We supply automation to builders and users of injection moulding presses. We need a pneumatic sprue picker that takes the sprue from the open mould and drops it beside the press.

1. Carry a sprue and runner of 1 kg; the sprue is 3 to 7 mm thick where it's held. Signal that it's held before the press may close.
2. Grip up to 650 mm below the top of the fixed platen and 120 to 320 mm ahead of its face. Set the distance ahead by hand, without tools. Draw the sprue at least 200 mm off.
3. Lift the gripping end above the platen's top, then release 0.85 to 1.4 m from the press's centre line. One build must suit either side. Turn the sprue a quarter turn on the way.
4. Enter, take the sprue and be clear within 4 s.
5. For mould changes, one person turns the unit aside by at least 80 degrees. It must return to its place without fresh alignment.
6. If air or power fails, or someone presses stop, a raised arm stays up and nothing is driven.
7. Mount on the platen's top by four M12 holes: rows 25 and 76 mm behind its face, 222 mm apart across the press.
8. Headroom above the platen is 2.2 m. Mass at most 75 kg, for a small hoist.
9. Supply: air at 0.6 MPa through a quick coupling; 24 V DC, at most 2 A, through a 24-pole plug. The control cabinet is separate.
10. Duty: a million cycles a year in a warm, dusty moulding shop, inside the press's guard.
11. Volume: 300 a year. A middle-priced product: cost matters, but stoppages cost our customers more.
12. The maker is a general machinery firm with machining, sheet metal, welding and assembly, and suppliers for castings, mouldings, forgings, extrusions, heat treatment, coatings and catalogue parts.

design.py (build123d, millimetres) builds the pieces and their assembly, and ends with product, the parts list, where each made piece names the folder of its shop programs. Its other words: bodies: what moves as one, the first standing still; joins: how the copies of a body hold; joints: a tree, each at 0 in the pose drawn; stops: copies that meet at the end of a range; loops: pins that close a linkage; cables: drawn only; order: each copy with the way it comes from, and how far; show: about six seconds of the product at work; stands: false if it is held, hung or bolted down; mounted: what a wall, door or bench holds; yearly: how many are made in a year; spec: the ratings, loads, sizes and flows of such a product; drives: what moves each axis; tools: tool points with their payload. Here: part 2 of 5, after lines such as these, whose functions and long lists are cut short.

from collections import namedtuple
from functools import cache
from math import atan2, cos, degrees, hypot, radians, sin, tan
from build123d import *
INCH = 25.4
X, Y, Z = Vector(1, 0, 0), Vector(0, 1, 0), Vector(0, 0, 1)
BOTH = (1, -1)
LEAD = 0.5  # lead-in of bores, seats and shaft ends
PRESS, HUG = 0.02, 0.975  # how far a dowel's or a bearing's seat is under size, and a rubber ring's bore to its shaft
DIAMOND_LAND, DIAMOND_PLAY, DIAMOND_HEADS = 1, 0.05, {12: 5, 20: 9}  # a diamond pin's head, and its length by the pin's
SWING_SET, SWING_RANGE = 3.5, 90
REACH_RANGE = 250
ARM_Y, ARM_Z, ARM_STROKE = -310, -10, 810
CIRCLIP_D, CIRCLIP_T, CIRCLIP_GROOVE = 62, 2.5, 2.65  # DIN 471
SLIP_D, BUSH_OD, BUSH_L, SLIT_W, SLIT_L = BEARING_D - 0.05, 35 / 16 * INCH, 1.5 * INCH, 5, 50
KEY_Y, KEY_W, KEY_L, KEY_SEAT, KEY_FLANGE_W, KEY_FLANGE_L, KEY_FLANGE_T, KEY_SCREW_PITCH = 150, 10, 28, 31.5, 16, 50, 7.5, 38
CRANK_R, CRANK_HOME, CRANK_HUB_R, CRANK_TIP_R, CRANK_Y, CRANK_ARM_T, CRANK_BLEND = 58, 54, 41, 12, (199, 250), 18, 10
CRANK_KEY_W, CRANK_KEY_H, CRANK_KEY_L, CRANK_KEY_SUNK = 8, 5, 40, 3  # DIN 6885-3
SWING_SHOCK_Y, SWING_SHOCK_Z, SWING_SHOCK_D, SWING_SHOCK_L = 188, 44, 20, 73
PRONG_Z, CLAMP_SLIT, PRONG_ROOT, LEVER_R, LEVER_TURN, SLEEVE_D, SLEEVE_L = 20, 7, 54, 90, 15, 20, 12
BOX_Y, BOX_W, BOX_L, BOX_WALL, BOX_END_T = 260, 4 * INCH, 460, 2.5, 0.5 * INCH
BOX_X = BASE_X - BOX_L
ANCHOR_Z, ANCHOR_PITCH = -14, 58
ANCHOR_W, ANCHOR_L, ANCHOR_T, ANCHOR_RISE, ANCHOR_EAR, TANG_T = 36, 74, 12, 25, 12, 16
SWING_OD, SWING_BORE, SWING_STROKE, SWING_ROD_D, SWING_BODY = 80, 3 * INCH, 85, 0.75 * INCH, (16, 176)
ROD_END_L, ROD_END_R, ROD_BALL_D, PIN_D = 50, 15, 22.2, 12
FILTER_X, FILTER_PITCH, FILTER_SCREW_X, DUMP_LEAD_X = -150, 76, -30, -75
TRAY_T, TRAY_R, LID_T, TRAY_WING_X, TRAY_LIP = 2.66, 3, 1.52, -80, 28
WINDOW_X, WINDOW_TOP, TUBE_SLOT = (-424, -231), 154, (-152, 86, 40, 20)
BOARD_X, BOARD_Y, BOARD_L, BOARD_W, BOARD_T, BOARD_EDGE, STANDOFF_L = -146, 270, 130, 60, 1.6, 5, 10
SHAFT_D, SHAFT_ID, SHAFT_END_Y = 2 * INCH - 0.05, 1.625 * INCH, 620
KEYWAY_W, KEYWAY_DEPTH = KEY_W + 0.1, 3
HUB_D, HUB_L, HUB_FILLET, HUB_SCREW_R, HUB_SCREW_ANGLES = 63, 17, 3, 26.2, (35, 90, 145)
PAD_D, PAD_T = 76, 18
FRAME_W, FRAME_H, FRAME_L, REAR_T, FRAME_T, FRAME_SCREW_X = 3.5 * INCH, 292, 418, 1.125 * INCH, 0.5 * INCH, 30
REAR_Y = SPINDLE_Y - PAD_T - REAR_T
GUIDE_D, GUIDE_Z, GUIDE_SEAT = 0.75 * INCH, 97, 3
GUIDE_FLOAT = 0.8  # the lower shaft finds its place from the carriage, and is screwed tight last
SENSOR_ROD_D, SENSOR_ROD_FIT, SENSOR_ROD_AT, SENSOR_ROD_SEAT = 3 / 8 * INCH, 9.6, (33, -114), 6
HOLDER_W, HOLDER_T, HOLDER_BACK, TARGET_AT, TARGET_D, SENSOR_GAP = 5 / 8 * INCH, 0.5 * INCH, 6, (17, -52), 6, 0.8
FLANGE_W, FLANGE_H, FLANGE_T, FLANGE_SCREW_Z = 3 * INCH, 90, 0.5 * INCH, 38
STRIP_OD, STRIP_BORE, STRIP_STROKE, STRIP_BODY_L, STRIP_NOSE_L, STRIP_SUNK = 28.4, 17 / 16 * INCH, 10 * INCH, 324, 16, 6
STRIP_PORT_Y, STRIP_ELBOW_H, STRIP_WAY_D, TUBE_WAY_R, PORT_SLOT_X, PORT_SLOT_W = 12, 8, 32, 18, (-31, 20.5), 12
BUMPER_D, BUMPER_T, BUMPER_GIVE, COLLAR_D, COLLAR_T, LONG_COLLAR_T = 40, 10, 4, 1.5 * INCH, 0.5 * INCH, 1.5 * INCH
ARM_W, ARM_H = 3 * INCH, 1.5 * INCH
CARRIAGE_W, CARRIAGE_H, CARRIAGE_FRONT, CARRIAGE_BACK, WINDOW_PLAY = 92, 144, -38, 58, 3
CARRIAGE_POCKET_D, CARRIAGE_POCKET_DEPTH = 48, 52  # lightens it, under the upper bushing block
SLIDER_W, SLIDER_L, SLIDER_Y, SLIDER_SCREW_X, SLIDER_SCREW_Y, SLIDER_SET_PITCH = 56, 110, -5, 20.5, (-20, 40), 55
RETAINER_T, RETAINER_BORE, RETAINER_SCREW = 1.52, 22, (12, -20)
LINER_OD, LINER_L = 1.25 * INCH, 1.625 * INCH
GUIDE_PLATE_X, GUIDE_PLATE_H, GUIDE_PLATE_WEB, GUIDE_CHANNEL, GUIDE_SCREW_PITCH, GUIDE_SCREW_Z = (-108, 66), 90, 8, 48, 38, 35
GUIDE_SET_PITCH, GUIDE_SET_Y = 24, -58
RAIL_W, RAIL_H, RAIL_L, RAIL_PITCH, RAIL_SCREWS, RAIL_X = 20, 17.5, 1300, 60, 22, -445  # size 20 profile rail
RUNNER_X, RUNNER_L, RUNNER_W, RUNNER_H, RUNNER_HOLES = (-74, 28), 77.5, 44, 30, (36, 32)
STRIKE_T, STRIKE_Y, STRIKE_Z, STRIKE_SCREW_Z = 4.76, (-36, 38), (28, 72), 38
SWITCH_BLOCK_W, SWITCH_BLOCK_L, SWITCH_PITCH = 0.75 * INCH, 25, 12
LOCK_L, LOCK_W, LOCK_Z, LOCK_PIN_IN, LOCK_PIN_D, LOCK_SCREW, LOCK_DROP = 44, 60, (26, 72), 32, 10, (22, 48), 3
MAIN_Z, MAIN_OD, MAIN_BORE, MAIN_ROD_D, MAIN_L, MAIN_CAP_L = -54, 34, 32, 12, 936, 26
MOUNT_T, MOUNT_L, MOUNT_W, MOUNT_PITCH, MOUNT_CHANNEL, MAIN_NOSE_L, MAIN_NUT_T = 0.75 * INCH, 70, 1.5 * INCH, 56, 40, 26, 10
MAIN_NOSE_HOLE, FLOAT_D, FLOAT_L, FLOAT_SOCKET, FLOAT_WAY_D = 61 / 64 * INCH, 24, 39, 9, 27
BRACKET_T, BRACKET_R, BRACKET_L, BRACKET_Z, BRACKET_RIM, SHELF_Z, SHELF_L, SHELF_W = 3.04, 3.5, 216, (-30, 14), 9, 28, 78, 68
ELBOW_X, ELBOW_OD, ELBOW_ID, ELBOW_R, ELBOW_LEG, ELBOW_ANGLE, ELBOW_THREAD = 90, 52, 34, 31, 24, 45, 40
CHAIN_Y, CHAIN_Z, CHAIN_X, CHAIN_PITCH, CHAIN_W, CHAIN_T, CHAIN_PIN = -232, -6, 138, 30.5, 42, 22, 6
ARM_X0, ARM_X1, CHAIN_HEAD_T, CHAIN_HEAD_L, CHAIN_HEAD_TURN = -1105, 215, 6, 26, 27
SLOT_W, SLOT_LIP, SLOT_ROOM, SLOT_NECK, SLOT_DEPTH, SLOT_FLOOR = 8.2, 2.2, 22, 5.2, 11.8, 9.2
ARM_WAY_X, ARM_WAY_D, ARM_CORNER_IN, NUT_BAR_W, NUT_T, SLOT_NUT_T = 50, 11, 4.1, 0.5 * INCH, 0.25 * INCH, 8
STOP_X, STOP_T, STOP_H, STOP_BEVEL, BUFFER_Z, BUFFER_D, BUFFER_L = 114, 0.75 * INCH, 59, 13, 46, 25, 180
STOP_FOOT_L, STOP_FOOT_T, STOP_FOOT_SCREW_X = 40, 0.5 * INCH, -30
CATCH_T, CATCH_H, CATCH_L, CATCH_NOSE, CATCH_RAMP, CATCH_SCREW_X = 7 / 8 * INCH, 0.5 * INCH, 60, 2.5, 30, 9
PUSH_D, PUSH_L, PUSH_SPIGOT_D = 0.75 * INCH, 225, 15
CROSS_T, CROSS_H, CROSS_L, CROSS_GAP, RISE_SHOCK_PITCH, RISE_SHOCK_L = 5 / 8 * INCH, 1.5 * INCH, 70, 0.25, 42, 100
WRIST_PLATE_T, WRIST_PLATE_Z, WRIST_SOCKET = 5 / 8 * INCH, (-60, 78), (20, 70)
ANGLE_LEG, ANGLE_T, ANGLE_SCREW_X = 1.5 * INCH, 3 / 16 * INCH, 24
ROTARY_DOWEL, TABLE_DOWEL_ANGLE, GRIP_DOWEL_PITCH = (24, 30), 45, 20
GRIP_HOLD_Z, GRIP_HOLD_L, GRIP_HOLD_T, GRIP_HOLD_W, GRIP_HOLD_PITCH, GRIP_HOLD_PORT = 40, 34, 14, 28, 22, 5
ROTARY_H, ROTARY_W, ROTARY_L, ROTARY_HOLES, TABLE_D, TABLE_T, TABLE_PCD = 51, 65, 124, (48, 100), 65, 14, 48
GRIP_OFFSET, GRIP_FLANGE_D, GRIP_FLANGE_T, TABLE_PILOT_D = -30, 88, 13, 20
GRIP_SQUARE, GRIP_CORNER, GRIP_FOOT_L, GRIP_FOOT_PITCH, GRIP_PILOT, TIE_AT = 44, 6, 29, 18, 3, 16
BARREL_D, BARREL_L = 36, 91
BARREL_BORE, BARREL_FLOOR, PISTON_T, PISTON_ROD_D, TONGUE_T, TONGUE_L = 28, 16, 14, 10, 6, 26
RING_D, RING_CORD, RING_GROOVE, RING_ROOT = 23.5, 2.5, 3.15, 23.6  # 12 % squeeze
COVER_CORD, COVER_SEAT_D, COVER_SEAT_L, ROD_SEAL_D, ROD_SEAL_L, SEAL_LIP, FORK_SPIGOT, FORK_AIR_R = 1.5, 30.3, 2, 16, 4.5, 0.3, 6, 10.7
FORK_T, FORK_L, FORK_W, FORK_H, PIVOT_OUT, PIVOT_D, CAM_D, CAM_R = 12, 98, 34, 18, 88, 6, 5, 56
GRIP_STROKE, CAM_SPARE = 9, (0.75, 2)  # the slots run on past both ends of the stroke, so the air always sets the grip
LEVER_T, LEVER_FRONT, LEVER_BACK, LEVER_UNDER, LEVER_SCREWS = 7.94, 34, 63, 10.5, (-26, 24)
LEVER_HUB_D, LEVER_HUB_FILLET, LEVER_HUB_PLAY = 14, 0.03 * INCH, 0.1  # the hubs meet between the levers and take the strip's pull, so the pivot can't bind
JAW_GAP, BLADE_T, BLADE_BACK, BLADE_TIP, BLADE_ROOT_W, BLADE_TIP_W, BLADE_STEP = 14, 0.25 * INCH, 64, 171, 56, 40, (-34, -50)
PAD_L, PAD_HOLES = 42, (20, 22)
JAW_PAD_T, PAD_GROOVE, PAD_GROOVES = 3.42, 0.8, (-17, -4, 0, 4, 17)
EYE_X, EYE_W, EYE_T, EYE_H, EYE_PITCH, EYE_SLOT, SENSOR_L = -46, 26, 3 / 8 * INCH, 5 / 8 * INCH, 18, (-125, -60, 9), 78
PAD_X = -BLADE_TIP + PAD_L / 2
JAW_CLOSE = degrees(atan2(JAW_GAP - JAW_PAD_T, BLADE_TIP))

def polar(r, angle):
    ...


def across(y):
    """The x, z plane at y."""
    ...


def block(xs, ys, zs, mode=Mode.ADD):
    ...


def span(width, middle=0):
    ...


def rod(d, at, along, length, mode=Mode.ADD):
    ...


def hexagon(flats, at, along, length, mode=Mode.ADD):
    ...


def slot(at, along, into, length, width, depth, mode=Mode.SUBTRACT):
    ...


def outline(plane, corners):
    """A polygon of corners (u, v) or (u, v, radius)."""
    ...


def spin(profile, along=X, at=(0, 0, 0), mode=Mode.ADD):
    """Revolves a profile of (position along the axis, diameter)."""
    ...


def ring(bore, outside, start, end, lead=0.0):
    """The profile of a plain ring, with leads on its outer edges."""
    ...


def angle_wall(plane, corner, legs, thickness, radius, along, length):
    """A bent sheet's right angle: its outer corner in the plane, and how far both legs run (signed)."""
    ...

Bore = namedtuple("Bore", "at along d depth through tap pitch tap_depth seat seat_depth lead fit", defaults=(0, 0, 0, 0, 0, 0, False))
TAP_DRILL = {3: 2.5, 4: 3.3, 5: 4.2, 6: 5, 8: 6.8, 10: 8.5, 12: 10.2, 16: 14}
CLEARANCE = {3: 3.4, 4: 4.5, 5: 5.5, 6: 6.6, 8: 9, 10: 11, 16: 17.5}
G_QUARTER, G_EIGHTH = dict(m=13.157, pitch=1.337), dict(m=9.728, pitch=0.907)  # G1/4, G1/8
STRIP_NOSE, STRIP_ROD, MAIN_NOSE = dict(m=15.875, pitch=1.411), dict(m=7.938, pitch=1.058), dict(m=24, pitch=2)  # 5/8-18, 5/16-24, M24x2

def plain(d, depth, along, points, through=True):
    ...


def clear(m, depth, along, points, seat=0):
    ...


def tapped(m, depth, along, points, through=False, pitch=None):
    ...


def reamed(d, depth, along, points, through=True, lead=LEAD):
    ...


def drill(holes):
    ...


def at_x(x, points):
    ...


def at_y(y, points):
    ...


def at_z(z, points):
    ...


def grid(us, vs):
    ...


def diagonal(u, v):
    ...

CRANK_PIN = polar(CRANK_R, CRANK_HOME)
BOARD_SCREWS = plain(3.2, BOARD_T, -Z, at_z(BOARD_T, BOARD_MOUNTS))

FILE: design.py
def make_valve_board():
    with BuildPart() as board:
        block(span(BOARD_L), span(BOARD_W), (0, BOARD_T))
        drill(BOARD_SCREWS)
    return board.part


# ================================================================ shaft and strip frame
SHAFT_L = SHAFT_END_Y - REAR_Y
KEYWAY_Y = span(REACH_RANGE + KEY_L - KEY_W, KEY_Y - REAR_Y + REACH_RANGE / 2)
HUB_Y, HUB_FIT_D = REAR_T - HUB_L, HUB_D - 0.03
HUB_SPOTS = [polar(HUB_SCREW_R, s * angle) for angle in HUB_SCREW_ANGLES for s in BOTH]
SHAFT_HUB = [(HUB_Y, HUB_FIT_D - 2 * LEAD), (HUB_Y + LEAD, HUB_FIT_D), (REAR_T, HUB_FIT_D)]
SHAFT_BODY = [(SHAFT_L, SHAFT_D - 2), (SHAFT_L - 1, SHAFT_D), (REAR_T, SHAFT_D), (REAR_T, HUB_FIT_D)]
SHAFT_HOLES = [h._replace(depth=14) for h in tapped(6, 12.5, Y, at_y(HUB_Y, HUB_SPOTS))] + reamed(6, 10, Y, [(HUB_SCREW_R, HUB_Y, 0)], through=False)


def make_swing_shaft():
    with BuildPart() as shaft:
        spin([(HUB_Y, SHAFT_ID), *SHAFT_HUB, *SHAFT_BODY[-2::-1], (SHAFT_L, SHAFT_ID)], Y)  # the hub lies in the rear plate
        root = [e for e in shaft.edges().filter_by(GeomType.CIRCLE) if abs(e.arc_center.Y - REAR_T) < 0.01 and abs(e.radius - SHAFT_D / 2) < 0.01]
        fillet(root, HUB_FILLET)  # the rubber bumper stretches over it
        slot((0, sum(KEYWAY_Y) / 2, KEYWAY_DEPTH - SHAFT_D / 2), Y, -Z, KEYWAY_Y[1] - KEYWAY_Y[0] + KEYWAY_W, KEYWAY_W, KEYWAY_DEPTH)
        drill(SHAFT_HOLES)
    return shaft.part


def make_shaft_bumper():
    with BuildPart() as bumper:
        spin(ring(round(HUG * SHAFT_D, 1), PAD_D, 0, PAD_T), Y)
    return bumper.part


BUMPER_BORE = round(HUG * GUIDE_D, 1)


def make_strip_bumper():
    with BuildPart() as bumper:
        spin(ring(BUMPER_BORE, BUMPER_D, 0, BUMPER_T), Y)
    return bumper.part


SIDE_Z = FRAME_H / 2 - FRAME_T / 2
SIDE_SPOTS = grid(span(2 * FRAME_SCREW_X), span(2 * SIDE_Z))
GUIDE_SPOTS = grid([0], span(2 * GUIDE_Z))
FLANGE_SPOTS = grid([0], span(2 * FLANGE_SCREW_Z))


def guide_seats(way):
    """Where the guide shafts stand in an end plate's inner face."""
    return [h for play, spot in zip((GUIDE_FLOAT, 0.03), GUIDE_SPOTS) for h in reamed(GUIDE_D + play, GUIDE_SEAT, way, at_y(0, [spot]), through=False)]


REAR_SIDE_SCREWS = clear(6, REAR_T, -Y, at_y(REAR_T, SIDE_SPOTS))
REAR_GUIDE_SCREWS = clear(8, REAR_T, -Y, at_y(REAR_T, GUIDE_SPOTS), seat=8.5)
REAR_ROD_SCREW = clear(4, REAR_T, -Y, at_y(REAR_T, [SENSOR_ROD_AT]), seat=4.5)
REAR_ROD_SEAT = [h._replace(seat=SENSOR_ROD_FIT, seat_depth=SENSOR_ROD_SEAT) for h in plain(CLEARANCE[4], SENSOR_ROD_SEAT, Y, at_y(0, [SENSOR_ROD_AT]), through=False)]
HUB_SCREWS = clear(6, HUB_Y, Y, at_y(0, HUB_SPOTS), seat=6.5)
HUB_DOWEL = reamed(6 - PRESS, HUB_Y, Y, [(HUB_SCREW_R, 0, 0)])
REAR_HOLES = (REAR_SIDE_SCREWS + REAR_GUIDE_SCREWS + REAR_ROD_SCREW + REAR_ROD_SEAT + guide_seats(Y) + reamed(HUB_D, HUB_L, -Y, [(0, REAR_T, 0)], through=False)
              + HUB_SCREWS + HUB_DOWEL + plain(STRIP_WAY_D, HUB_Y, Y, [(0, 0, 0)]) + tapped(6, 15, Y, at_y(0, FLANGE_SPOTS)))


def make_rear_plate():
    with BuildPart() as plate:
        block(span(FRAME_W), (0, REAR_T), span(FRAME_H))
        slot((sum(PORT_SLOT_X) / 2, 0, 0), X, Y, PORT_SLOT_X[1] - PORT_SLOT_X[0], PORT_SLOT_W, HUB_Y)  # for the strip cylinder's elbow and rear tube
        drill(REAR_HOLES)
    return plate.part


FRONT_SIDE_SCREWS = clear(6, FRAME_T, Y, at_y(-FRAME_T, SIDE_SPOTS))
FRONT_GUIDE_SCREWS = clear(8, FRAME_T, Y, at_y(-FRAME_T, GUIDE_SPOTS))
FRONT_HOLES = FRONT_SIDE_SCREWS + FRONT_GUIDE_SCREWS + guide_seats(-Y) + plain(SENSOR_ROD_FIT, SENSOR_ROD_SEAT, -Y, at_y(0, [SENSOR_ROD_AT]), through=False)


def make_front_plate():
    with BuildPart() as plate:
        block(span(FRAME_W), (-FRAME_T, 0), span(FRAME_H))
        drill(FRONT_HOLES)
    return plate.part


SIDE_HOLES = [h for s in BOTH for h in tapped(6, 15, Y * -s, at_y(s * FRAME_L / 2, grid(span(2 * FRAME_SCREW_X), [0])))]


def make_side_bar():
    with BuildPart() as bar:
        block(span(FRAME_W), span(FRAME_L), span(FRAME_T))
        drill(SIDE_HOLES)
    return bar.part


GUIDE_L = FRAME_L + 2 * GUIDE_SEAT
GUIDE_HOLES = [h for s in BOTH for h in tapped(8, 18, Y * -s, [(0, s * GUIDE_L / 2, 0)])]


def make_guide_shaft():
    with BuildPart() as shaft:
        spin(ring(0, GUIDE_D, *span(GUIDE_L), LEAD), Y)
        drill(GUIDE_HOLES)
    return shaft.part


SENSOR_ROD_L = FRAME_L + 2 * SENSOR_ROD_SEAT - 1
SENSOR_ROD_HOLES = tapped(4, 10, -Y, [(0, SENSOR_ROD_L / 2, 0)])


def make_sensor_rod():
    with BuildPart() as bar:
        rod(SENSOR_ROD_D, (0, -SENSOR_ROD_L / 2, 0), Y, SENSOR_ROD_L)
        drill(SENSOR_ROD_HOLES)
    return bar.part


HOLDER_REACH = TARGET_AT[1] - SENSOR_ROD_AT[1]
HOLDER_ENDS = (-12, HOLDER_REACH + 10)
HOLDER_HOLES = (plain(SENSOR_ROD_FIT, HOLDER_T, Y, [(0, 0, 0)]) + tapped(8, HOLDER_W, -X, [(HOLDER_W / 2, HOLDER_T / 2, HOLDER_REACH)], through=True, pitch=1)
                + tapped(4, 8.5, Z, [(0, HOLDER_T / 2, HOLDER_ENDS[0])], through=True))


def make_sensor_holder():
    with BuildPart() as holder:
        block(span(HOLDER_W), (0, HOLDER_T), HOLDER_ENDS)
        drill(HOLDER_HOLES)
    return holder.part


FLANGE_SCREWS = clear(6, FLANGE_T, Y, at_y(-FLANGE_T, FLANGE_SPOTS))
STRIP_ELBOW_X = -STRIP_OD / 2 - STRIP_ELBOW_H
FLANGE_HOLES = (FLANGE_SCREWS + plain(16, FLANGE_T, Y, [(0, -FLANGE_T, 0)]) + plain(STRIP_OD + 0.1, STRIP_SUNK, -Y, [(0, 0, 0)], through=False)
                + plain(5, FLANGE_T, Y, [(TUBE_WAY_R, -FLANGE_T, 0)]) + plain(9.5, FLANGE_T, Y, [(STRIP_ELBOW_X, -FLANGE_T, 0)]))  # the elbow's hole clocks the cylinder


def make_cylinder_flange():
    with BuildPart() as flange:
        block(span(FLANGE_W), (-FLANGE_T, 0), span(FLANGE_H))
        drill(FLANGE_HOLES)
    return flange.part


# ================================================================ carriage (y from the arm's middle)
FACE = CARRIAGE_W / 2
GUIDE_SCREW_SPOTS = grid((-GUIDE_SCREW_PITCH, 0, GUIDE_SCREW_PITCH), span(2 * GUIDE_SCREW_Z, ARM_Z))
SLIDER_SPOTS = grid(span(2 * SLIDER_SCREW_X), SLIDER_SCREW_Y)
STRIKE_SPOTS = [(-27, STRIKE_SCREW_Z), (28, STRIKE_Z[1] - 10)]
BRACKET_SPOTS = grid([CARRIAGE_BACK - 8], (-19, 7))
LOCK_SPOTS = grid(span(2 * LOCK_SCREW[0]), [LOCK_SCREW[1]])
TARGET_HOLE = reamed(TARGET_D - PRESS, 10, -Y, at_y(CARRIAGE_BACK, [TARGET_AT]), through=False)
GUIDE_DOWEL_SPOTS = [(x, ARM_Z + z) for x, z in diagonal(-GUIDE_SCREW_PITCH / 2, GUIDE_SCREW_Z)]
GUIDE_DOWELS = reamed(6 - PRESS, 12, Y, at_y(CARRIAGE_FRONT, GUIDE_DOWEL_SPOTS), through=False)
MOUNT_SPOTS = grid(span(MOUNT_PITCH), [MAIN_Z])
MAIN_WAY = Bore(Vector(-FACE, 0, MAIN_Z), X, MAIN_NOSE_HOLE, CARRIAGE_W, True, seat=FLOAT_WAY_D, seat_depth=CARRIAGE_W - 8)  # the nose's pilot, and room for the floating joint
CARRIAGE_HOLES = (TARGET_HOLE + GUIDE_DOWELS + tapped(5, 15, Y, at_y(CARRIAGE_FRONT, GUIDE_SCREW_SPOTS)) + [h for s in BOTH for h in tapped(5, 15, Z * -s, at_z(s * CARRIAGE_H / 2, SLIDER_SPOTS))]
                  + tapped(5, 12, -X, at_x(FACE, STRIKE_SPOTS + BRACKET_SPOTS)) + tapped(6, 14, X, at_x(-FACE, LOCK_SPOTS))
                  + tapped(6, 15, -X, at_x(FACE, MOUNT_SPOTS)) + [MAIN_WAY] + plain(CARRIAGE_POCKET_D, CARRIAGE_POCKET_DEPTH, -Z, [(0, sum(SLIDER_SCREW_Y) / 2, CARRIAGE_H / 2)], through=False)
                  + tapped(depth=CARRIAGE_BACK - ARM_W / 2 - WINDOW_PLAY, along=-Y, points=[(0, CARRIAGE_BACK, 0)], through=True, **STRIP_ROD))


def make_carriage():
    with BuildPart() as carriage:
        block(span(CARRIAGE_W), (CARRIAGE_FRONT, CARRIAGE_BACK), span(CARRIAGE_H))
        block(span(CARRIAGE_W), (CARRIAGE_FRONT, ARM_W / 2 + WINDOW_PLAY), span(ARM_H + 2 * WINDOW_PLAY, ARM_Z), Mode.SUBTRACT)
        drill(CARRIAGE_HOLES)
    return carriage.part


SLIDER_DROP = GUIDE_Z - CARRIAGE_H / 2
SLIDER_SCREWS = clear(5, SLIDER_W / 2 + SLIDER_DROP, -Z, at_z(SLIDER_W / 2, SLIDER_SPOTS), seat=15)
SLIDER_SETS = tapped(5, 13, -X, at_x(SLIDER_W / 2, grid(span(SLIDER_SET_PITCH, SLIDER_Y), [0])), through=True)
SLIDER_ENDS = span(SLIDER_L - 2 * RETAINER_T, SLIDER_Y)
RETAINER_SPOTS = grid(span(2 * RETAINER_SCREW[0]), [RETAINER_SCREW[1]])
SLIDER_HOLES = (SLIDER_SCREWS + SLIDER_SETS + reamed(LINER_OD, SLIDER_ENDS[1] - SLIDER_ENDS[0], Y, [(0, SLIDER_ENDS[0], 0)])
                + [h for y, way in zip(SLIDER_ENDS, (Y, -Y)) for h in tapped(3, 6, way, at_y(y, RETAINER_SPOTS))])


def slider_section(inset=0.0):
    with BuildSketch(Plane.XZ) as section:
        Circle(SLIDER_W / 2 - inset)
        Rectangle(SLIDER_W, SLIDER_W, align=(Align.CENTER, Align.MAX), mode=Mode.SUBTRACT)
        Rectangle(SLIDER_W - 2 * inset, SLIDER_DROP - inset, align=(Align.CENTER, Align.MAX))
    return section.sketch


def make_bushing_block():
    with BuildPart() as slider:
        extrude(Pos(0, SLIDER_ENDS[0], 0) * slider_section(), SLIDER_ENDS[1] - SLIDER_ENDS[0], dir=Y)
        drill(SLIDER_HOLES)
    return slider.part


RETAINER_SCREWS = clear(3, RETAINER_T, -Y, at_y(RETAINER_T, RETAINER_SPOTS))


def make_bushing_retainer():
    with BuildPart() as retainer:
        extrude(slider_section(0.3), RETAINER_T, dir=Y)
        drill(RETAINER_SCREWS + plain(RETAINER_BORE, RETAINER_T, Y, [(0, 0, 0)]))
    return retainer.part


MOUNT_WEB = MOUNT_T - MAIN_NUT_T - 0.5
MOUNT_SCREWS = clear(6, MOUNT_T, -X, at_x(MOUNT_T, MOUNT_SPOTS), seat=6.5)
MOUNT_HOLES = MOUNT_SCREWS + plain(MAIN_NOSE_HOLE, MOUNT_WEB, -X, [(MOUNT_T, 0, MAIN_Z)])


def make_cylinder_mount():
    """The main cylinder is clocked in it and locked by its nose nut on the bench; both then go on without turning."""
    with BuildPart() as mount:
        block((0, MOUNT_T), span(MOUNT_L), span(MOUNT_W, MAIN_Z))
        block((0, MOUNT_T - MOUNT_WEB), span(MOUNT_CHANNEL), span(MOUNT_W, MAIN_Z), Mode.SUBTRACT)
        drill(MOUNT_HOLES)
    return mount.part


RUNNER_Y = -ARM_W / 2 - RUNNER_H
GUIDE_PLATE_Y = RUNNER_Y - GUIDE_PLATE_WEB
RUNNER_SPOTS = grid(span(RUNNER_HOLES[0]), span(RUNNER_HOLES[1]))
GUIDE_PLATE_SCREWS = clear(5, CARRIAGE_FRONT - GUIDE_PLATE_Y, Y, at_y(GUIDE_PLATE_Y, GUIDE_SCREW_SPOTS), seat=5.5)
RUNNER_SCREWS = clear(5, GUIDE_PLATE_WEB, Y, [(x + u, GUIDE_PLATE_Y, ARM_Z + v) for x in RUNNER_X for u, v in RUNNER_SPOTS], seat=4)
GUIDE_REGISTER = ARM_Z - RUNNER_W / 2  # the guide blocks lie against this wall of the channel
GUIDE_SETS = tapped(6, ARM_Z + GUIDE_PLATE_H / 2 - GUIDE_REGISTER - GUIDE_CHANNEL, -Z, at_z(ARM_Z + GUIDE_PLATE_H / 2, grid(span(GUIDE_SET_PITCH, RUNNER_X[0]), [GUIDE_SET_Y])), through=True)
GUIDE_PLATE_HOLES = GUIDE_PLATE_SCREWS + RUNNER_SCREWS + GUIDE_SETS + reamed(6, 11, -Y, at_y(CARRIAGE_FRONT, GUIDE_DOWEL_SPOTS), through=False)


def make_guide_plate():
    with BuildPart() as plate:
        block(GUIDE_PLATE_X, (GUIDE_PLATE_Y, CARRIAGE_FRONT), span(GUIDE_PLATE_H, ARM_Z))
        block(GUIDE_PLATE_X, (RUNNER_Y, CARRIAGE_FRONT), (GUIDE_REGISTER, GUIDE_REGISTER + GUIDE_CHANNEL), Mode.SUBTRACT)
        drill(GUIDE_PLATE_HOLES)
    return plate.part


STRIKE_SCREWS = clear(5, STRIKE_T, -X, at_x(STRIKE_T, STRIKE_SPOTS))


def make_strike_plate():
    with BuildPart() as plate:
        extrude(outline(Plane.YZ, [(STRIKE_Y[a], STRIKE_Z[b], 2) for a, b in ((0, 0), (1, 0), (1, 1), (0, 1))]), STRIKE_T, dir=X)
        drill(STRIKE_SCREWS)
    return plate.part


SWITCH_BLOCK_SCREW = clear(5, SWITCH_BLOCK_L, -X, [(SWITCH_BLOCK_L, 0, 0)])
SWITCH_BLOCK_HOLES = SWITCH_BLOCK_SCREW + tapped(3, 8, -Z, at_z(SWITCH_BLOCK_W / 2, grid([SWITCH_BLOCK_L / 2], span(SWITCH_PITCH))))


def make_switch_block():
    """The seat for an arm-down switch, which is an option."""
    with BuildPart() as seat:
        block((0, SWITCH_BLOCK_L), span(SWITCH_BLOCK_W), span(SWITCH_BLOCK_W))
        drill(SWITCH_BLOCK_HOLES)
    return seat.part


CHAIN_OFF = CHAIN_Y - ARM_Y
BRACKET_Y = (ARM_W / 2 + WINDOW_PLAY + 1, CHAIN_OFF + CHAIN_T / 2 + 0.5 + BRACKET_T)
BRACKET_SCREWS = clear(5, BRACKET_T, -X, at_x(BRACKET_T, BRACKET_SPOTS))
CHAIN_FOOT_SPOTS = grid([CHAIN_X - 22], span(24, CHAIN_Z))
CHAIN_FOOT_HOLES = clear(4, BRACKET_T, -Y, [(x - FACE, BRACKET_Y[1], z) for x, z in CHAIN_FOOT_SPOTS])


def make_chain_bracket():
    (y0, y1), (z0, z1), top, bend = BRACKET_Y, BRACKET_Z, SHELF_Z + BRACKET_T, BRACKET_T + BRACKET_R
    with BuildPart() as bracket:
        angle_wall(Plane.XY.offset(z0), (0, y1), (BRACKET_L, y0 - y1), BRACKET_T, BRACKET_R, Z, z1 - z0)
        block((SHELF_L + 4, BRACKET_L), (y1 - BRACKET_T, y1), (z1, z1 + BRACKET_RIM))
        angle_wall(across(y0), (0, top), (bend + 4, z1 - top), BRACKET_T, BRACKET_R, Y, y1 - y0 - bend - 3)
        extrude(outline(Plane.XY.offset(SHELF_Z), [(bend + 4, y0), (SHELF_L, y0, 8), (SHELF_L, y0 + SHELF_W, 8), (bend + 4, y0 + SHELF_W, 4)]), BRACKET_T, dir=Z)
        drill(BRACKET_SCREWS + CHAIN_FOOT_HOLES + plain(ELBOW_THREAD + 0.4, BRACKET_T, Z, [(ELBOW_X - FACE, CHAIN_OFF, SHELF_Z)]))
    return bracket.part


# ================================================================ arm (y and z from the arm's middle)
ARM_L = ARM_X1 - ARM_X0
CELLS = span(ARM_H)
ARM_DOWEL_SPOTS = diagonal(ARM_W / 2 - ARM_CORNER_IN, ARM_H / 2 - ARM_CORNER_IN)  # two of the section's corner holes, reamed
ARM_HOLES = ([h._replace(depth=h.tap_depth) for x, way in ((0, X), (ARM_L, -X)) for h in tapped(8, 22, way, at_x(x, grid(CELLS, [0])))]
             + plain(ARM_WAY_D, ARM_H, -Z, [(ARM_WAY_X, 0, ARM_H / 2)]) + reamed(5, 10, X, at_x(0, ARM_DOWEL_SPOTS), through=False, lead=0.3))


def arm_section():
    """1.5 x 3 inch section with six 8 mm T-slots, two screw cores and a hollow middle."""
    tee = [(0, SLOT_W), (SLOT_LIP, SLOT_W), (SLOT_LIP, SLOT_ROOM), (SLOT_NECK, SLOT_ROOM), (SLOT_DEPTH, SLOT_FLOOR)]
    tee = [(ARM_H / 2 - deep, w / 2) for deep, w in tee] + [(ARM_H / 2 - deep, -w / 2) for deep, w in tee[::-1]]
    rib = ARM_H / 2 - SLOT_ROOM / 2 - SLOT_LIP
    core = [(SLOT_DEPTH, SLOT_FLOOR / 2), (rib, SLOT_FLOOR / 2 + SLOT_DEPTH - rib), (rib, ARM_H / 2 - SLOT_LIP)]
    core += [(-y, z) for y, z in core[::-1]]
    with BuildSketch(Plane.YZ) as section:
        RectangleRounded(ARM_W, ARM_H, 2.5)
        Polygon(*core, *[(y, -z) for y, z in core[::-1]], align=None, mode=Mode.SUBTRACT)
        for y, out in zip(CELLS, (180, 0)):
            with Locations(*[Location((y, 0), turn) for turn in (out, 90, -90)]):
                Polygon(*tee[::-1], align=None, mode=Mode.SUBTRACT)
            with Locations((y, 0)):
                Circle(TAP_DRILL[8] / 2, mode=Mode.SUBTRACT)
        with GridLocations(ARM_W - 2 * ARM_CORNER_IN, ARM_H - 2 * ARM_CORNER_IN, 2, 2):
            Circle(2.1, mode=Mode.SUBTRACT)
    return section.sketch


def make_arm():
    with BuildPart() as arm:
        extrude(arm_section(), ARM_L, dir=X)
        drill(ARM_HOLES)
    return arm.part


RAIL_SPOTS = [((k - (RAIL_SCREWS - 1) / 2) * RAIL_PITCH, 0) for k in range(RAIL_SCREWS)]
NUT_BAR_HOLES = tapped(5, NUT_T, Y, at_y(0, RAIL_SPOTS), through=True)


def make_nut_bar():
    with BuildPart() as bar:
        block(span(RAIL_L), (0, NUT_T), span(NUT_BAR_W))
        drill(NUT_BAR_HOLES)
    return bar.part


BUFFER_RISE = BUFFER_Z - ARM_Z - ARM_H / 2
STOP_SCREWS = clear(8, STOP_H, -Z, at_z(STOP_H, grid([STOP_T / 2], CELLS)), seat=9.5)
STOP_FOOT_SCREWS = clear(8, STOP_FOOT_T, -Z, at_z(STOP_FOOT_T, grid([STOP_FOOT_SCREW_X], CELLS)), seat=8.5)
STOP_HOLES = STOP_SCREWS + STOP_FOOT_SCREWS + tapped(BUFFER_D, STOP_T, -X, [(STOP_T, 0, BUFFER_RISE)], through=True, pitch=1.5)


def make_stop_block():
    w = ARM_W / 2
    with BuildPart() as stop:
        extrude(outline(Plane.YZ, [(-w, 0), (w, 0), (w, STOP_H - STOP_BEVEL), (w - STOP_BEVEL + 2, STOP_H), (STOP_BEVEL - 2 - w, STOP_H), (-w, STOP_H - STOP_BEVEL)]), STOP_T, dir=X)
        block((-STOP_FOOT_L, 0), span(ARM_W), (0, STOP_FOOT_T))  # the foot keeps the blow from prying on the slots' lips
        drill(STOP_HOLES)
    return stop.part


CATCH_SCREWS = clear(8, CATCH_H, -Z, at_z(CATCH_H, grid([CATCH_SCREW_X], CELLS)), seat=8.5)
CATCH_X = -FACE - LOCK_PIN_IN + LOCK_PIN_D / 2 + LOCK_DROP - ARM_STROKE


def make_catch():
    """The ramp pushes the lock's pin back when the arm rises with the pin out; the square back then rests on it."""
    land = CATCH_T - (CATCH_H - CATCH_NOSE) / tan(radians(CATCH_RAMP))
    with BuildPart() as catch:
        extrude(outline(across(-CATCH_L / 2), [(0, 0), (CATCH_T, 0), (CATCH_T, CATCH_NOSE), (land, CATCH_H), (0, CATCH_H)]), CATCH_L, dir=Y)
        drill(CATCH_SCREWS)
    return catch.part


PUSH_HOLES = tapped(8, 20, X, [(0, 0, 0)]) + tapped(10, 20, -X, [(PUSH_L, 0, 0)], pitch=1.25)
CROSS_X = PUSH_L + 0.2 - CROSS_T
PUSH_CORNERS = round(PUSH_D / cos(radians(30)), 1)
PUSH_SPIGOT = [(PUSH_L, PUSH_SPIGOT_D - 0.1 - 2 * LEAD), (PUSH_L - LEAD, PUSH_SPIGOT_D - 0.1), (CROSS_X, PUSH_SPIGOT_D - 0.1), (CROSS_X, PUSH_CORNERS)]


def make_push_rod():
    with BuildPart() as push:
        with BuildSketch(Plane.YZ):
            RegularPolygon(PUSH_D / 2, 6, major_radius=False)
        extrude(amount=CROSS_X)
        spin([(CROSS_X, 0), *PUSH_SPIGOT[-2::-1], (PUSH_L, 0)])
        drill(PUSH_HOLES)
    return push.part


CROSS_SOLE = ARM_Z - ARM_H / 2 - CROSS_GAP - MAIN_Z
CROSS_HOLES = [Bore(Vector(), X, PUSH_SPIGOT_D, CROSS_T, True, lead=LEAD)] + tapped(14, CROSS_T, X, at_x(0, grid(span(RISE_SHOCK_PITCH), [0])), through=True, pitch=1.5)


def make_crosshead():
    """Carries the two shock absorbers that end the arm's rise; its sole lies along the arm, and keeps it from turning."""
    with BuildPart() as cross:
        block((0, CROSS_T), span(CROSS_L), (CROSS_SOLE - CROSS_H, CROSS_SOLE))
        drill(CROSS_HOLES)
    return cross.part


ROTARY_SPOTS = grid(span(ROTARY_HOLES[0]), span(ROTARY_HOLES[1]))
WRIST_ARM_SCREWS = clear(8, WRIST_PLATE_T, X, at_x(-WRIST_PLATE_T, grid(CELLS, [0]) + [(0, MAIN_Z - ARM_Z)]), seat=8.5)
ROTARY_SCREWS = clear(5, WRIST_PLATE_T, -X, at_x(0, ROTARY_SPOTS))
ROTARY_DOWEL_SPOTS = diagonal(*ROTARY_DOWEL)
ARM_DOWELS, ROTARY_DOWELS = [reamed(5 - PRESS, WRIST_PLATE_T, X, at_x(-WRIST_PLATE_T, spots)) for spots in (ARM_DOWEL_SPOTS, ROTARY_DOWEL_SPOTS)]
WRIST_PLATE_HOLES = (WRIST_ARM_SCREWS + ARM_DOWELS + ROTARY_DOWELS + tapped(8, WRIST_PLATE_T, X, at_x(-WRIST_PLATE_T, [WRIST_SOCKET]), through=True, pitch=1)
                     + tapped(3, 7, -Y, [(-WRIST_PLATE_T / 2, ARM_W / 2, z) for z in span(GRIP_HOLD_PITCH, GRIP_HOLD_Z)]))


def make_wrist_plate():
    with BuildPart() as plate:
        block((-WRIST_PLATE_T, 0), span(ARM_W), WRIST_PLATE_Z)
        drill(WRIST_PLATE_HOLES + ROTARY_SCREWS)
    return plate.part


ANGLE_ARM_SCREWS = clear(8, ANGLE_T, -Z, at_z(ANGLE_T, grid([ANGLE_SCREW_X], CELLS)))
ANGLE_PLATE_SCREWS = clear(5, ANGLE_T, -X, [(ANGLE_T, y, z - ARM_H / 2) for y, z in ROTARY_SPOTS if z > 0])


def make_wrist_angle():
    with BuildPart() as angle:
        block((0, ANGLE_LEG), span(ARM_W - 1), (0, ANGLE_T))  # stays clear of the grip's holding valve
        block((0, ANGLE_T), span(ARM_W - 1), (0, ANGLE_LEG))
        drill(ANGLE_ARM_SCREWS + ANGLE_PLATE_SCREWS)
    return angle.part


# ================================================================ gripper (each piece grows toward -x from its seat)
TABLE_SPOTS = [polar(TABLE_PCD / 2, a) for a in (0, 90, -90)]
GRIP_FOOT_SPOTS = grid([0], span(GRIP_FOOT_PITCH))
TIE_SPOTS = diagonal(TIE_AT, TIE_AT)
TABLE_DOWEL_SPOT, GRIP_DOWEL_SPOTS = polar(TABLE_PCD / 2, TABLE_DOWEL_ANGLE), grid(span(GRIP_DOWEL_PITCH), [0])
GRIP_FLANGE_SCREWS = clear(5, GRIP_FLANGE_T, X, at_x(-GRIP_FLANGE_T, TABLE_SPOTS), seat=5.5)
TABLE_DOWEL = reamed(4 - PRESS, GRIP_FLANGE_T, X, at_x(-GRIP_FLANGE_T, [TABLE_DOWEL_SPOT]), lead=0.3)
GRIP_DOWELS = reamed(4 - PRESS, GRIP_FLANGE_T, X, [(-GRIP_FLANGE_T, GRIP_OFFSET + y, z) for y, z in GRIP_DOWEL_SPOTS], lead=0.3)
GRIP_FLANGE_HOLES = GRIP_FLANGE_SCREWS + TABLE_DOWEL + GRIP_DOWELS + tapped(5, GRIP_FLANGE_T, X, [(-GRIP_FLANGE_T, GRIP_OFFSET + y, z) for y, z in GRIP_FOOT_SPOTS], through=True)
GRIP_FLANGE_RIM = [(GRIP_PILOT, TABLE_PILOT_D - 0.05 - 2 * LEAD), (GRIP_PILOT - LEAD, TABLE_PILOT_D - 0.05), (0, TABLE_PILOT_D - 0.05), (0, GRIP_FLANGE_D - 2), (-1, GRIP_FLANGE_D),
                   (1 - GRIP_FLANGE_T, GRIP_FLANGE_D), (-GRIP_FLANGE_T, GRIP_FLANGE_D - 2)]


def make_gripper_flange():
    with BuildPart() as flange:
        spin([(GRIP_PILOT, 0), *GRIP_FLANGE_RIM, (-GRIP_FLANGE_T, 0)])
        drill(GRIP_FLANGE_HOLES)
    return flange.part


GRIP_FOOT_SCREWS = clear(5, GRIP_FOOT_L, X, at_x(-GRIP_FOOT_L, GRIP_FOOT_SPOTS), seat=9)

GRIP_FOOT_HOLES = (GRIP_FOOT_SCREWS + tapped(4, 12, X, at_x(-GRIP_FOOT_L, TIE_SPOTS)) + reamed(BARREL_D + 0.05, GRIP_PILOT, X, [(-GRIP_FOOT_L, 0, 0)], through=False)
                   + reamed(4, 6, -X, at_x(0, GRIP_DOWEL_SPOTS), through=False, lead=0.3))


def make_gripper_foot():
    with BuildPart() as foot:
        with BuildSketch(Plane.YZ):
            RectangleRounded(GRIP_SQUARE, GRIP_SQUARE, GRIP_CORNER)
        extrude(amount=-GRIP_FOOT_L)
        drill(GRIP_FOOT_HOLES)
    return foot.part


BARREL_INSIDE = [(-BARREL_L, COVER_SEAT_D), (COVER_SEAT_L - BARREL_L, COVER_SEAT_D), (COVER_SEAT_L - BARREL_L, BARREL_BORE + 1), (COVER_SEAT_L + 1.5 - BARREL_L, BARREL_BORE),
                 (-BARREL_FLOOR, BARREL_BORE)]
BARREL_PORT = tapped(5, 8, -Y, [(-BARREL_FLOOR / 2 - 1, BARREL_D / 2, 0)])[0]._replace(depth=BARREL_D / 2 - 3, seat=9.5, seat_depth=0.8)  # a flat for the fitting's seal
BARREL_WELL = Bore(X * -BARREL_FLOOR, X, 10, BARREL_FLOOR / 2 + 2, False)
BARREL_HOLES = [BARREL_PORT, BARREL_WELL]


def make_gripper_barrel():
    with BuildPart() as barrel:
        spin([(0, 0), *ring(0, BARREL_D, -BARREL_L, 0, LEAD)[-2:0:-1], *BARREL_INSIDE, (-BARREL_FLOOR, 0)])
        drill(BARREL_HOLES)
    return barrel.part


PISTON_D = BARREL_BORE - 0.1
CAM_OUT = BARREL_L - BARREL_FLOOR + PIVOT_OUT - CAM_R
PISTON_L = CAM_OUT + 7
PISTON_SHAPE = [(-PISTON_L, PISTON_ROD_D - 0.05 - 2 * LEAD), (LEAD - PISTON_L, PISTON_ROD_D - 0.05), (-PISTON_T, PISTON_ROD_D - 0.05), (-PISTON_T, PISTON_D - 2 * LEAD),
                (LEAD - PISTON_T, PISTON_D), (-LEAD, PISTON_D), (0, PISTON_D - 2 * LEAD)]
PISTON_HOLES = reamed(CAM_D - PRESS, TONGUE_T, Y, [(-CAM_OUT, -TONGUE_T / 2, 0)], lead=0.3)


def make_gripper_piston():
    with BuildPart() as piston:
        spin([(-PISTON_L, 0), *PISTON_SHAPE, (0, 0)])
        spin(ring(RING_ROOT, BARREL_BORE, *span(RING_GROOVE, -PISTON_T / 2)), mode=Mode.SUBTRACT)
        for s in BOTH:
            block((-PISTON_L, TONGUE_L - PISTON_L), (s * TONGUE_T / 2, s * PISTON_ROD_D), span(PISTON_ROD_D), Mode.SUBTRACT)
        drill(PISTON_HOLES)
    return piston.part


LEVER_Y = TONGUE_T / 2 + 0.1 + LEVER_T / 2
FORK_GAP = 2 * LEVER_Y + LEVER_T + 0.2
FORK_TIES = clear(4, FORK_T, -X, at_x(0, TIE_SPOTS))
FORK_PORT = tapped(5, 6, -Y, [(-FORK_T / 2, GRIP_SQUARE / 2, 0)])[0]._replace(depth=GRIP_SQUARE / 2 - FORK_AIR_R + 1.5)
FORK_GLAND = Bore(X * FORK_SPIGOT, -X, PISTON_ROD_D, FORK_T + FORK_SPIGOT, True, seat=ROD_SEAL_D, seat_depth=ROD_SEAL_L, fit=True)
FORK_PIVOT = reamed(PIVOT_D - PRESS, FORK_W, Y, [(-PIVOT_OUT, -FORK_W / 2, 0)])
FORK_HOLES = FORK_TIES + FORK_PIVOT + [FORK_PORT, FORK_GLAND] + plain(2.5, FORK_SPIGOT + FORK_T / 2, -X, [(FORK_SPIGOT, FORK_AIR_R, 0)], through=False)
PIN_WAY_X, PIN_WAY_W = (CAM_R - PIVOT_OUT - GRIP_STROKE - CAM_SPARE[1], CAM_R - PIVOT_OUT + CAM_SPARE[0]), CAM_D + 0.05


def make_gripper_fork():
    with BuildPart() as fork:
        with BuildSketch(Plane.YZ):
            RectangleRounded(GRIP_SQUARE, GRIP_SQUARE, GRIP_CORNER)
        extrude(amount=-FORK_T)
        rod(BARREL_BORE - 0.05, (0, 0, 0), X, FORK_SPIGOT)
        block((-FORK_L, -FORK_T), span(FORK_W), span(FORK_H))
        block((-FORK_L, -FORK_T), span(FORK_GAP), span(FORK_H), Mode.SUBTRACT)
        slot((sum(PIN_WAY_X) / 2, -FORK_W / 2, 0), X, Y, PIN_WAY_X[1] - PIN_WAY_X[0] + PIN_WAY_W, PIN_WAY_W, FORK_W)  # both ends of the cam pin run here, so it can't twist
        drill(FORK_HOLES)
    return fork.part


CAM_SHUT = polar(CAM_R - GRIP_STROKE, -JAW_CLOSE)
CAM_TRAVEL = hypot(CAM_SHUT[0] - CAM_R, CAM_SHUT[1])
CAM_WAY = Vector(CAM_SHUT[0] - CAM_R, 0, CAM_SHUT[1]) / CAM_TRAVEL
CAM_ENDS, CAM_SLOT_W = [X * CAM_R + CAM_WAY * s for s in (-CAM_SPARE[0], CAM_TRAVEL + CAM_SPARE[1])], CAM_D + 0.12
LEVER_HUB_L = LEVER_Y - LEVER_T / 2 - LEVER_HUB_PLAY / 2
LEVER_HOLES = (reamed(PIVOT_D + 0.07, LEVER_HUB_L + LEVER_T, Y, [(0, -LEVER_T / 2 - LEVER_HUB_L, 0)], lead=0.3)
               + [h._replace(depth=JAW_GAP + LEVER_UNDER, through=True) for h in tapped(4, 9, -Z, at_z(JAW_GAP, grid(LEVER_SCREWS, [0])))])


def make_jaw_lever():
    with BuildPart() as lever:
        extrude(outline(across(-LEVER_T / 2), [(-LEVER_FRONT, JAW_GAP), (-LEVER_FRONT, -2, 4), (-8, -LEVER_UNDER, 8), (LEVER_BACK, -LEVER_UNDER, 4), (LEVER_BACK, JAW_GAP)]), LEVER_T, dir=Y)
        rod(LEVER_HUB_D, Y * (-LEVER_T / 2), -Y, LEVER_HUB_L)
        fillet(lever.edges(Select.LAST).filter_by(GeomType.CIRCLE).sort_by(Axis.Y)[-1], LEVER_HUB_FILLET)
        start, end = CAM_ENDS  # the cam slot closes the jaw as the pin moves toward the pivot
        slot((start + end - Y * LEVER_T) / 2, CAM_WAY, Y, (end - start).length + CAM_SLOT_W, CAM_SLOT_W, LEVER_T)
        drill(LEVER_HOLES)
    return lever.part


PAD_SPOTS = grid(span(PAD_HOLES[0]), span(PAD_HOLES[1]))
EYE_SPOTS = grid([0], span(EYE_PITCH))
BLADE_LEVER_SCREWS = clear(4, BLADE_T, -Z, at_z(BLADE_T, grid(LEVER_SCREWS, [LEVER_Y])))
BLADE_PAD_SCREWS = clear(3, BLADE_T, -Z, [(PAD_X + x, y, BLADE_T) for x, y in PAD_SPOTS])
BLADE_HOLES = BLADE_LEVER_SCREWS + BLADE_PAD_SCREWS + tapped(3, BLADE_T, -Z, [(EYE_X + x, y, BLADE_T) for x, y in EYE_SPOTS], through=True)


def make_jaw_blade():
    edge = [(BLADE_BACK, BLADE_ROOT_W / 2, 3), (BLADE_STEP[0], BLADE_ROOT_W / 2, 8), (BLADE_STEP[1], BLADE_TIP_W / 2, 8), (-BLADE_TIP, BLADE_TIP_W / 2, 2)]
    with BuildPart() as blade:
        extrude(outline(Plane.XY, edge + [(x, -y, r) for x, y, r in edge[::-1]]), BLADE_T, dir=Z)
        slot((sum(EYE_SLOT[:2]) / 2, 0, 0), X, Z, EYE_SLOT[1] - EYE_SLOT[0], EYE_SLOT[2], BLADE_T)
        drill(BLADE_HOLES)
    return blade.part


PAD_BLANK_T = 0.25 * INCH
PAD_FACE = Pos(0, 0, -JAW_GAP - PAD_X * tan(radians(JAW_CLOSE))) * Rot(0, JAW_CLOSE, 0)  # in line with the pivot, so the pads shut parallel
JAW_PAD_HOLES = tapped(3, PAD_BLANK_T, -Z, at_z(0, PAD_SPOTS), through=True)


def make_jaw_pad():
    with BuildPart() as pad:
        with BuildSketch():
            RectangleRounded(PAD_L, BLADE_TIP_W, 2)
        extrude(amount=-PAD_BLANK_T)
        split(bisect_by=Plane(PAD_FACE))
        for turn in (0, 90):  # crossed grooves bite along the arm and along the strip
            with BuildSketch(Plane(PAD_FACE * Rot(0, 0, turn) * Rot(90, 0, 0))):
                with Locations(*grid(PAD_GROOVES, [0])):
                    RegularPolygon(PAD_GROOVE, 4)
            extrude(amount=PAD_L, both=True, mode=Mode.SUBTRACT)
        drill(JAW_PAD_HOLES)
    return pad.part


EYE_SCREWS = clear(3, EYE_H, -Z, at_z(EYE_H, EYE_SPOTS))
EYE_HOLES = EYE_SCREWS + tapped(8, EYE_T, -X, [(EYE_T / 2, 0, EYE_H / 2)], through=True, pitch=1)


def make_sensor_block():
    with BuildPart() as eye:
        block(span(EYE_T), span(EYE_W), (0, EYE_H))
        drill(EYE_HOLES)
    return eye.part


# ================================================================ bought pieces
CAP_HEAD = {3: (5.5, 2.5), 4: (7, 3), 5: (8.5, 4), 6: (10, 5), 8: (13, 6), 12: (18, 10), 16: (24, 14)}  # ISO 4762: head, key
BUTTON_HEAD = {3: (5.7, 1.65, 2), 4: (7.6, 2.2, 2.5), 5: (9.5, 2.75, 3), 6: (10.5, 3.3, 4), 8: (14, 4.4, 5)}  # ISO 7380: head, height, key


def shank(m, length):
    tip = min(0.12 * m, 0.6)
    return [(0, m), (tip - length, m), (-length, m - 2 * tip), (-length, 0)]


@cache
def make_cap_screw(m, length):
    head, key = CAP_HEAD[m]
    with BuildPart() as screw:
        spin([(m, 0), (m, head - 0.17 * m), (0.9 * m, head), (0, head), *shank(m, length)], Z)
        hexagon(key, (0, 0, m), -Z, 0.55 * m, Mode.SUBTRACT)
    return screw.part


@cache
def make_button_screw(m, length):
    head, high, key = BUTTON_HEAD[m]
    with BuildPart() as screw:
        spin([(high, 0), (high, 1.3 * key), (0.4 * high, 0.9 * head), (0.15 * high, head), (0, head), *shank(m, length)], Z)
        hexagon(key, (0, 0, high), -Z, 0.6 * high, Mode.SUBTRACT)
    return screw.part


@cache
def make_set_screw(m, length):
    with BuildPart() as screw:
        spin([(0, 0), *shank(m, length)], Z)
        hexagon(m / 2, (0, 0, 0), -Z, m / 2, Mode.SUBTRACT)
    return screw.part


@cache
def make_dowel(d, length):
    with BuildPart() as dowel:
        spin(ring(0, d, 0, length, min(0.1 * d, 0.6)), Z)
    return dowel.part


@cache
def make_diamond_pin(d, length):
    """Its head bears on two narrow lands only, and leaves room along x."""
    side = [(DIAMOND_LAND / 2, d / 2), (d / 3, 0), (DIAMOND_LAND / 2, -d / 2)]
    with BuildPart() as pin:
        extrude(outline(Plane.XY.offset(length), side[::-1] + [(-x, y) for x, y in side]), DIAMOND_HEADS[length], dir=-Z)
        spin(ring(0, d - DIAMOND_PLAY, 0, length, LEAD), Z, mode=Mode.INTERSECT)
        spin(ring(0, d, 0, length - DIAMOND_HEADS[length], LEAD), Z)
    return pin.part


@cache
def make_nut(m, flats, height):
    with BuildPart() as nut:
        hexagon(flats, (0, 0, 0), Z, height)
        spin(ring(m, flats * 1.16, 0, height, min(0.08 * flats, height / 4)), Z, mode=Mode.INTERSECT)
    return nut.part


@cache
def make_ring(bore, outside, width, lead=0.0):
    with BuildPart() as part:
        spin(ring(bore, outside, 0, width, lead), Z)
    return part.part


@cache
def make_clinch_nut():
    with BuildPart() as nut:
        spin([(-0.9, 4), (-0.9, 5.4), (0, 5.4), (0, 7.9), (2, 7.9), (2, 4)], Z)
    return nut.part


@cache
def make_slot_nut():
    with BuildPart() as nut:
        extrude(outline(Plane.YZ.offset(-11), [(-8, 0), (-8, -5), (-5.5, -SLOT_NUT_T), (5.5, -SLOT_NUT_T), (8, -5), (8, 0)]), 22, dir=X)
        rod(8, (0, 0, 0), -Z, SLOT_NUT_T, Mode.SUBTRACT)
    return nut.part


@cache
def make_grommet(hole, bore, length):
    with BuildPart() as grommet:
        spin([(1.2, bore), (1.2, hole + 2), (0, hole + 2), (0, hole / HUG), (-length, hole / HUG), (-length, bore)], Z)
    return grommet.part


def make_lid_grommet():
    length, width = TUBE_SLOT[2:]
    with BuildPart() as grommet:
        slot((0, 0, 0), X, -Y, length + 3, width + 3, 1.2, Mode.ADD)
        slot((0, 0, 0), X, Y, length + 0.4, width + 0.4, LID_T, Mode.ADD)
        slot((0, -1.2, 0), X, Y, length - 3, width - 3, LID_T + 1.2)
    return grommet.part


@cache
def make_split_bush():
    with BuildPart() as bush:
        spin(ring(SHAFT_D + 0.05, BUSH_OD, 0, BUSH_L, LEAD), Y)
        block(span(1.5), (0, BUSH_L), (0, -BUSH_OD), Mode.SUBTRACT)
    return bush.part


@cache
def make_circlip():  # lugs left off
    with BuildPart() as clip:
        spin(ring(CIRCLIP_D, CIRCLIP_D + 10, *span(CIRCLIP_T)), Y)
        block(span(6), span(CIRCLIP_T), (0, CIRCLIP_D), Mode.SUBTRACT)
    return clip.part


def make_crank_key():
    with BuildPart() as key:
        slot((0, 0, 0), Y, Z, CRANK_KEY_L, CRANK_KEY_W, CRANK_KEY_H, Mode.ADD)
    return key.part


@cache
def make_swing_shock():
    with BuildPart() as shock:
        spin([(0, 0), (0, 17), (-12, 17), (-12, SWING_SHOCK_D), (-SWING_SHOCK_L, SWING_SHOCK_D), (-SWING_SHOCK_L, 0)])
        hexagon(8, (-SWING_SHOCK_L, 0, 0), X, 4, Mode.SUBTRACT)
    return shock.part


@cache
def make_rise_shock():
    with BuildPart() as shock:
        spin([(0, 0), (0, 10), (-5, 10), (-5, 14), (-RISE_SHOCK_L, 14), (-RISE_SHOCK_L, 0)])
        block((-RISE_SHOCK_L, 2 - RISE_SHOCK_L), span(14), span(1.6), Mode.SUBTRACT)
    return shock.part


def make_arm_shock():
    with BuildPart() as shock:
        spin([(0, 0), (0, 18), (1, 20), (12, 20), (12, 17), (30, 17), (30, BUFFER_D), (BUFFER_L - 6, BUFFER_D), (BUFFER_L - 6, 0)])
    return shock.part


def make_shock_dial():
    with BuildPart() as dial:
        spin([(0, 0), (0, 19), (5, 19), (6, 17), (6, 0)])
        hexagon(6, (6, 0, 0), -X, 3, Mode.SUBTRACT)
    return dial.part


def hollow_cylinder(room, bore, rod_d, nose, along):
    """The bore of an air cylinder, and its rod's way out through the nose."""
    spin(ring(0, bore, *room), along, mode=Mode.SUBTRACT)
    spin(ring(0, rod_d + 0.1, *sorted((nose, sum(room) / 2))), along, mode=Mode.SUBTRACT)


SWING_ROOM = (SWING_BODY[0] + 26, SWING_BODY[0] + 26 + 24 + SWING_STROKE)
SWING_PIVOT = Vector(BOX_X + ANCHOR_RISE, BOX_Y, ANCHOR_Z)
SWING_PIN = Vector(at_y(BOX_Y, [polar(CRANK_R, CRANK_HOME + SWING_SET)])[0])
SWING_SPAN = (SWING_PIN - SWING_PIVOT).length
SWING_TILT = degrees(atan2(SWING_PIN.Z - SWING_PIVOT.Z, SWING_PIN.X - SWING_PIVOT.X))
SWING_PISTON = SWING_ROOM[1] - 25.5 - (Vector(at_y(BOX_Y, [CRANK_PIN])[0]) - SWING_PIVOT).length + SWING_SPAN


SWING_PORT = [h._replace(depth=8) for h in tapped(depth=8, along=-X, points=[(SWING_BODY[1], 27, -4)], **G_EIGHTH)]
SWING_INLETS, SWING_LINK, SWING_HOLD_L = (10, 21), polar(SWING_OD / 2 + 4, 33), 18  # all on the hatch's side


def make_swing_cylinder():
    start, end = SWING_BODY
    with BuildPart() as barrel:
        spin([(start, 0), (start, SWING_OD - 4), (start + 2, SWING_OD), (end - 3, SWING_OD), (end, SWING_OD - 6), (end, 30), (end + 10, 30), (end + 10, 0)])
        block((0, start), span(TANG_T), span(2 * ANCHOR_EAR))
        rod(2 * ANCHOR_EAR, (0, -TANG_T / 2, 0), Y, TANG_T)
        rod(PIN_D + 0.06, (0, -TANG_T / 2, 0), Y, TANG_T, Mode.SUBTRACT)
        rod(8, (start + 14, 0, 0), Vector(0, *SWING_LINK), hypot(*SWING_LINK))  # push-in elbow of the rear port
        rod(9, (start + 9, *SWING_LINK), X, 22)
        drill(SWING_PORT)
        for x in (start + 12, end - 12):  # sunk cushion screws
            rod(7, (x, SWING_OD / 2, 0), -Y, 3, Mode.SUBTRACT)
        hollow_cylinder(SWING_ROOM, SWING_BORE, SWING_ROD_D, end + 10, X)
    return barrel.part


def make_swing_holding_valve():
    (x, y, z), end = SWING_PORT[0].at, SWING_BODY[1] + SWING_HOLD_L
    with BuildPart() as valve:
        block((x, end), span(22, y), (z - 10, SWING_INLETS[1] + 5))
        spin([(0, 0), *shank(G_EIGHTH["m"], 6)], X, (x, y, z))  # banjo bolt
        hexagon(14, (end, y, z), X, 5)
        for inlet in SWING_INLETS:
            rod(10, (end, y, inlet), X, 6)
        rod(9, (x, *SWING_LINK), X, SWING_HOLD_L)
    return valve.part


def make_swing_rod():
    shoulder = SWING_SPAN - ROD_END_L - 8
    with BuildPart() as piston:
        spin([(SWING_PISTON, 0), (SWING_PISTON, SWING_BORE - 0.1), (SWING_PISTON + 24, SWING_BORE - 0.1), (SWING_PISTON + 24, SWING_ROD_D), (shoulder, SWING_ROD_D), (shoulder, 12), (shoulder + 26, 12), (shoulder + 26, 0)])
    return piston.part


def make_rod_end():
    with BuildPart() as eye:
        rod(2 * ROD_END_R, (0, -6, 0), Y, 12)
        spin([(-ROD_END_L, 0), (-ROD_END_L, 19), (5 - ROD_END_L, 19), (6 - ROD_END_L, 17), (-22, 17), (-13, 11), (-13, 0)])
        rod(12, (-ROD_END_L, 0, 0), X, 22, Mode.SUBTRACT)
        Sphere(ROD_BALL_D / 2 + 0.03, mode=Mode.SUBTRACT)
    return eye.part


def make_rod_ball():
    with BuildPart() as ball:
        Sphere(ROD_BALL_D / 2, rotation=(90, 0, 0))
        block(span(2 * ROD_END_R), span(TANG_T), span(2 * ROD_END_R), Mode.INTERSECT)
        rod(PIN_D + 0.04, (0, -TANG_T / 2, 0), Y, TANG_T, Mode.SUBTRACT)
    return ball.part


@cache
def make_reed_switch(barrel):
    """The switch lies on the barrel's +y side, in its band."""
    with BuildPart() as switch:
        spin(ring(barrel, barrel + 0.8, -4, 4))
        block(span(26), (barrel / 2, barrel / 2 + 5), span(7))
    return switch.part


def make_clamp_lever():
    with BuildPart() as lever:
        spin([(34, 0), (34, 15), (31, 20), (8, 20), (0, 17), *shank(10, 2 * PRONG_Z)], Z)
        spin([(0, 0), (0, 14), (20, 13), (100, 11), (106, 9), (108, 0)], Vector(cos(radians(14)), 0, sin(radians(14))), (0, 0, 24))
    return lever.part


FILTER_PORT = [h._replace(depth=10) for h in tapped(depth=10, along=-Z, points=[(0, 25, 16)], **G_QUARTER)]


def make_filter_regulator():
    with BuildPart() as unit:
        block((FILTER_SCREW_X - 10, 18), (0, 3), span(FILTER_PITCH + 12))
        block(span(36), (3, 46), span(32))
        spin([(58, 0), (58, 24), (30, 28), (30, 34), (18, 34), (18, 30), (-18, 30), (-18, 38), (-82, 38), (-92, 24), (-92, 9), (-104, 9), (-104, 0)], X, (0, 25, 0))
        rod(15, (0, 25, -32), Z, 32)
        rod(30, (0, 46, 0), Y, 12)
        drill(FILTER_SCREWS + FILTER_PORT)
    return unit.part


DUMP_Z, DUMP_PLUG = (20, 60), (44, 25, 56)
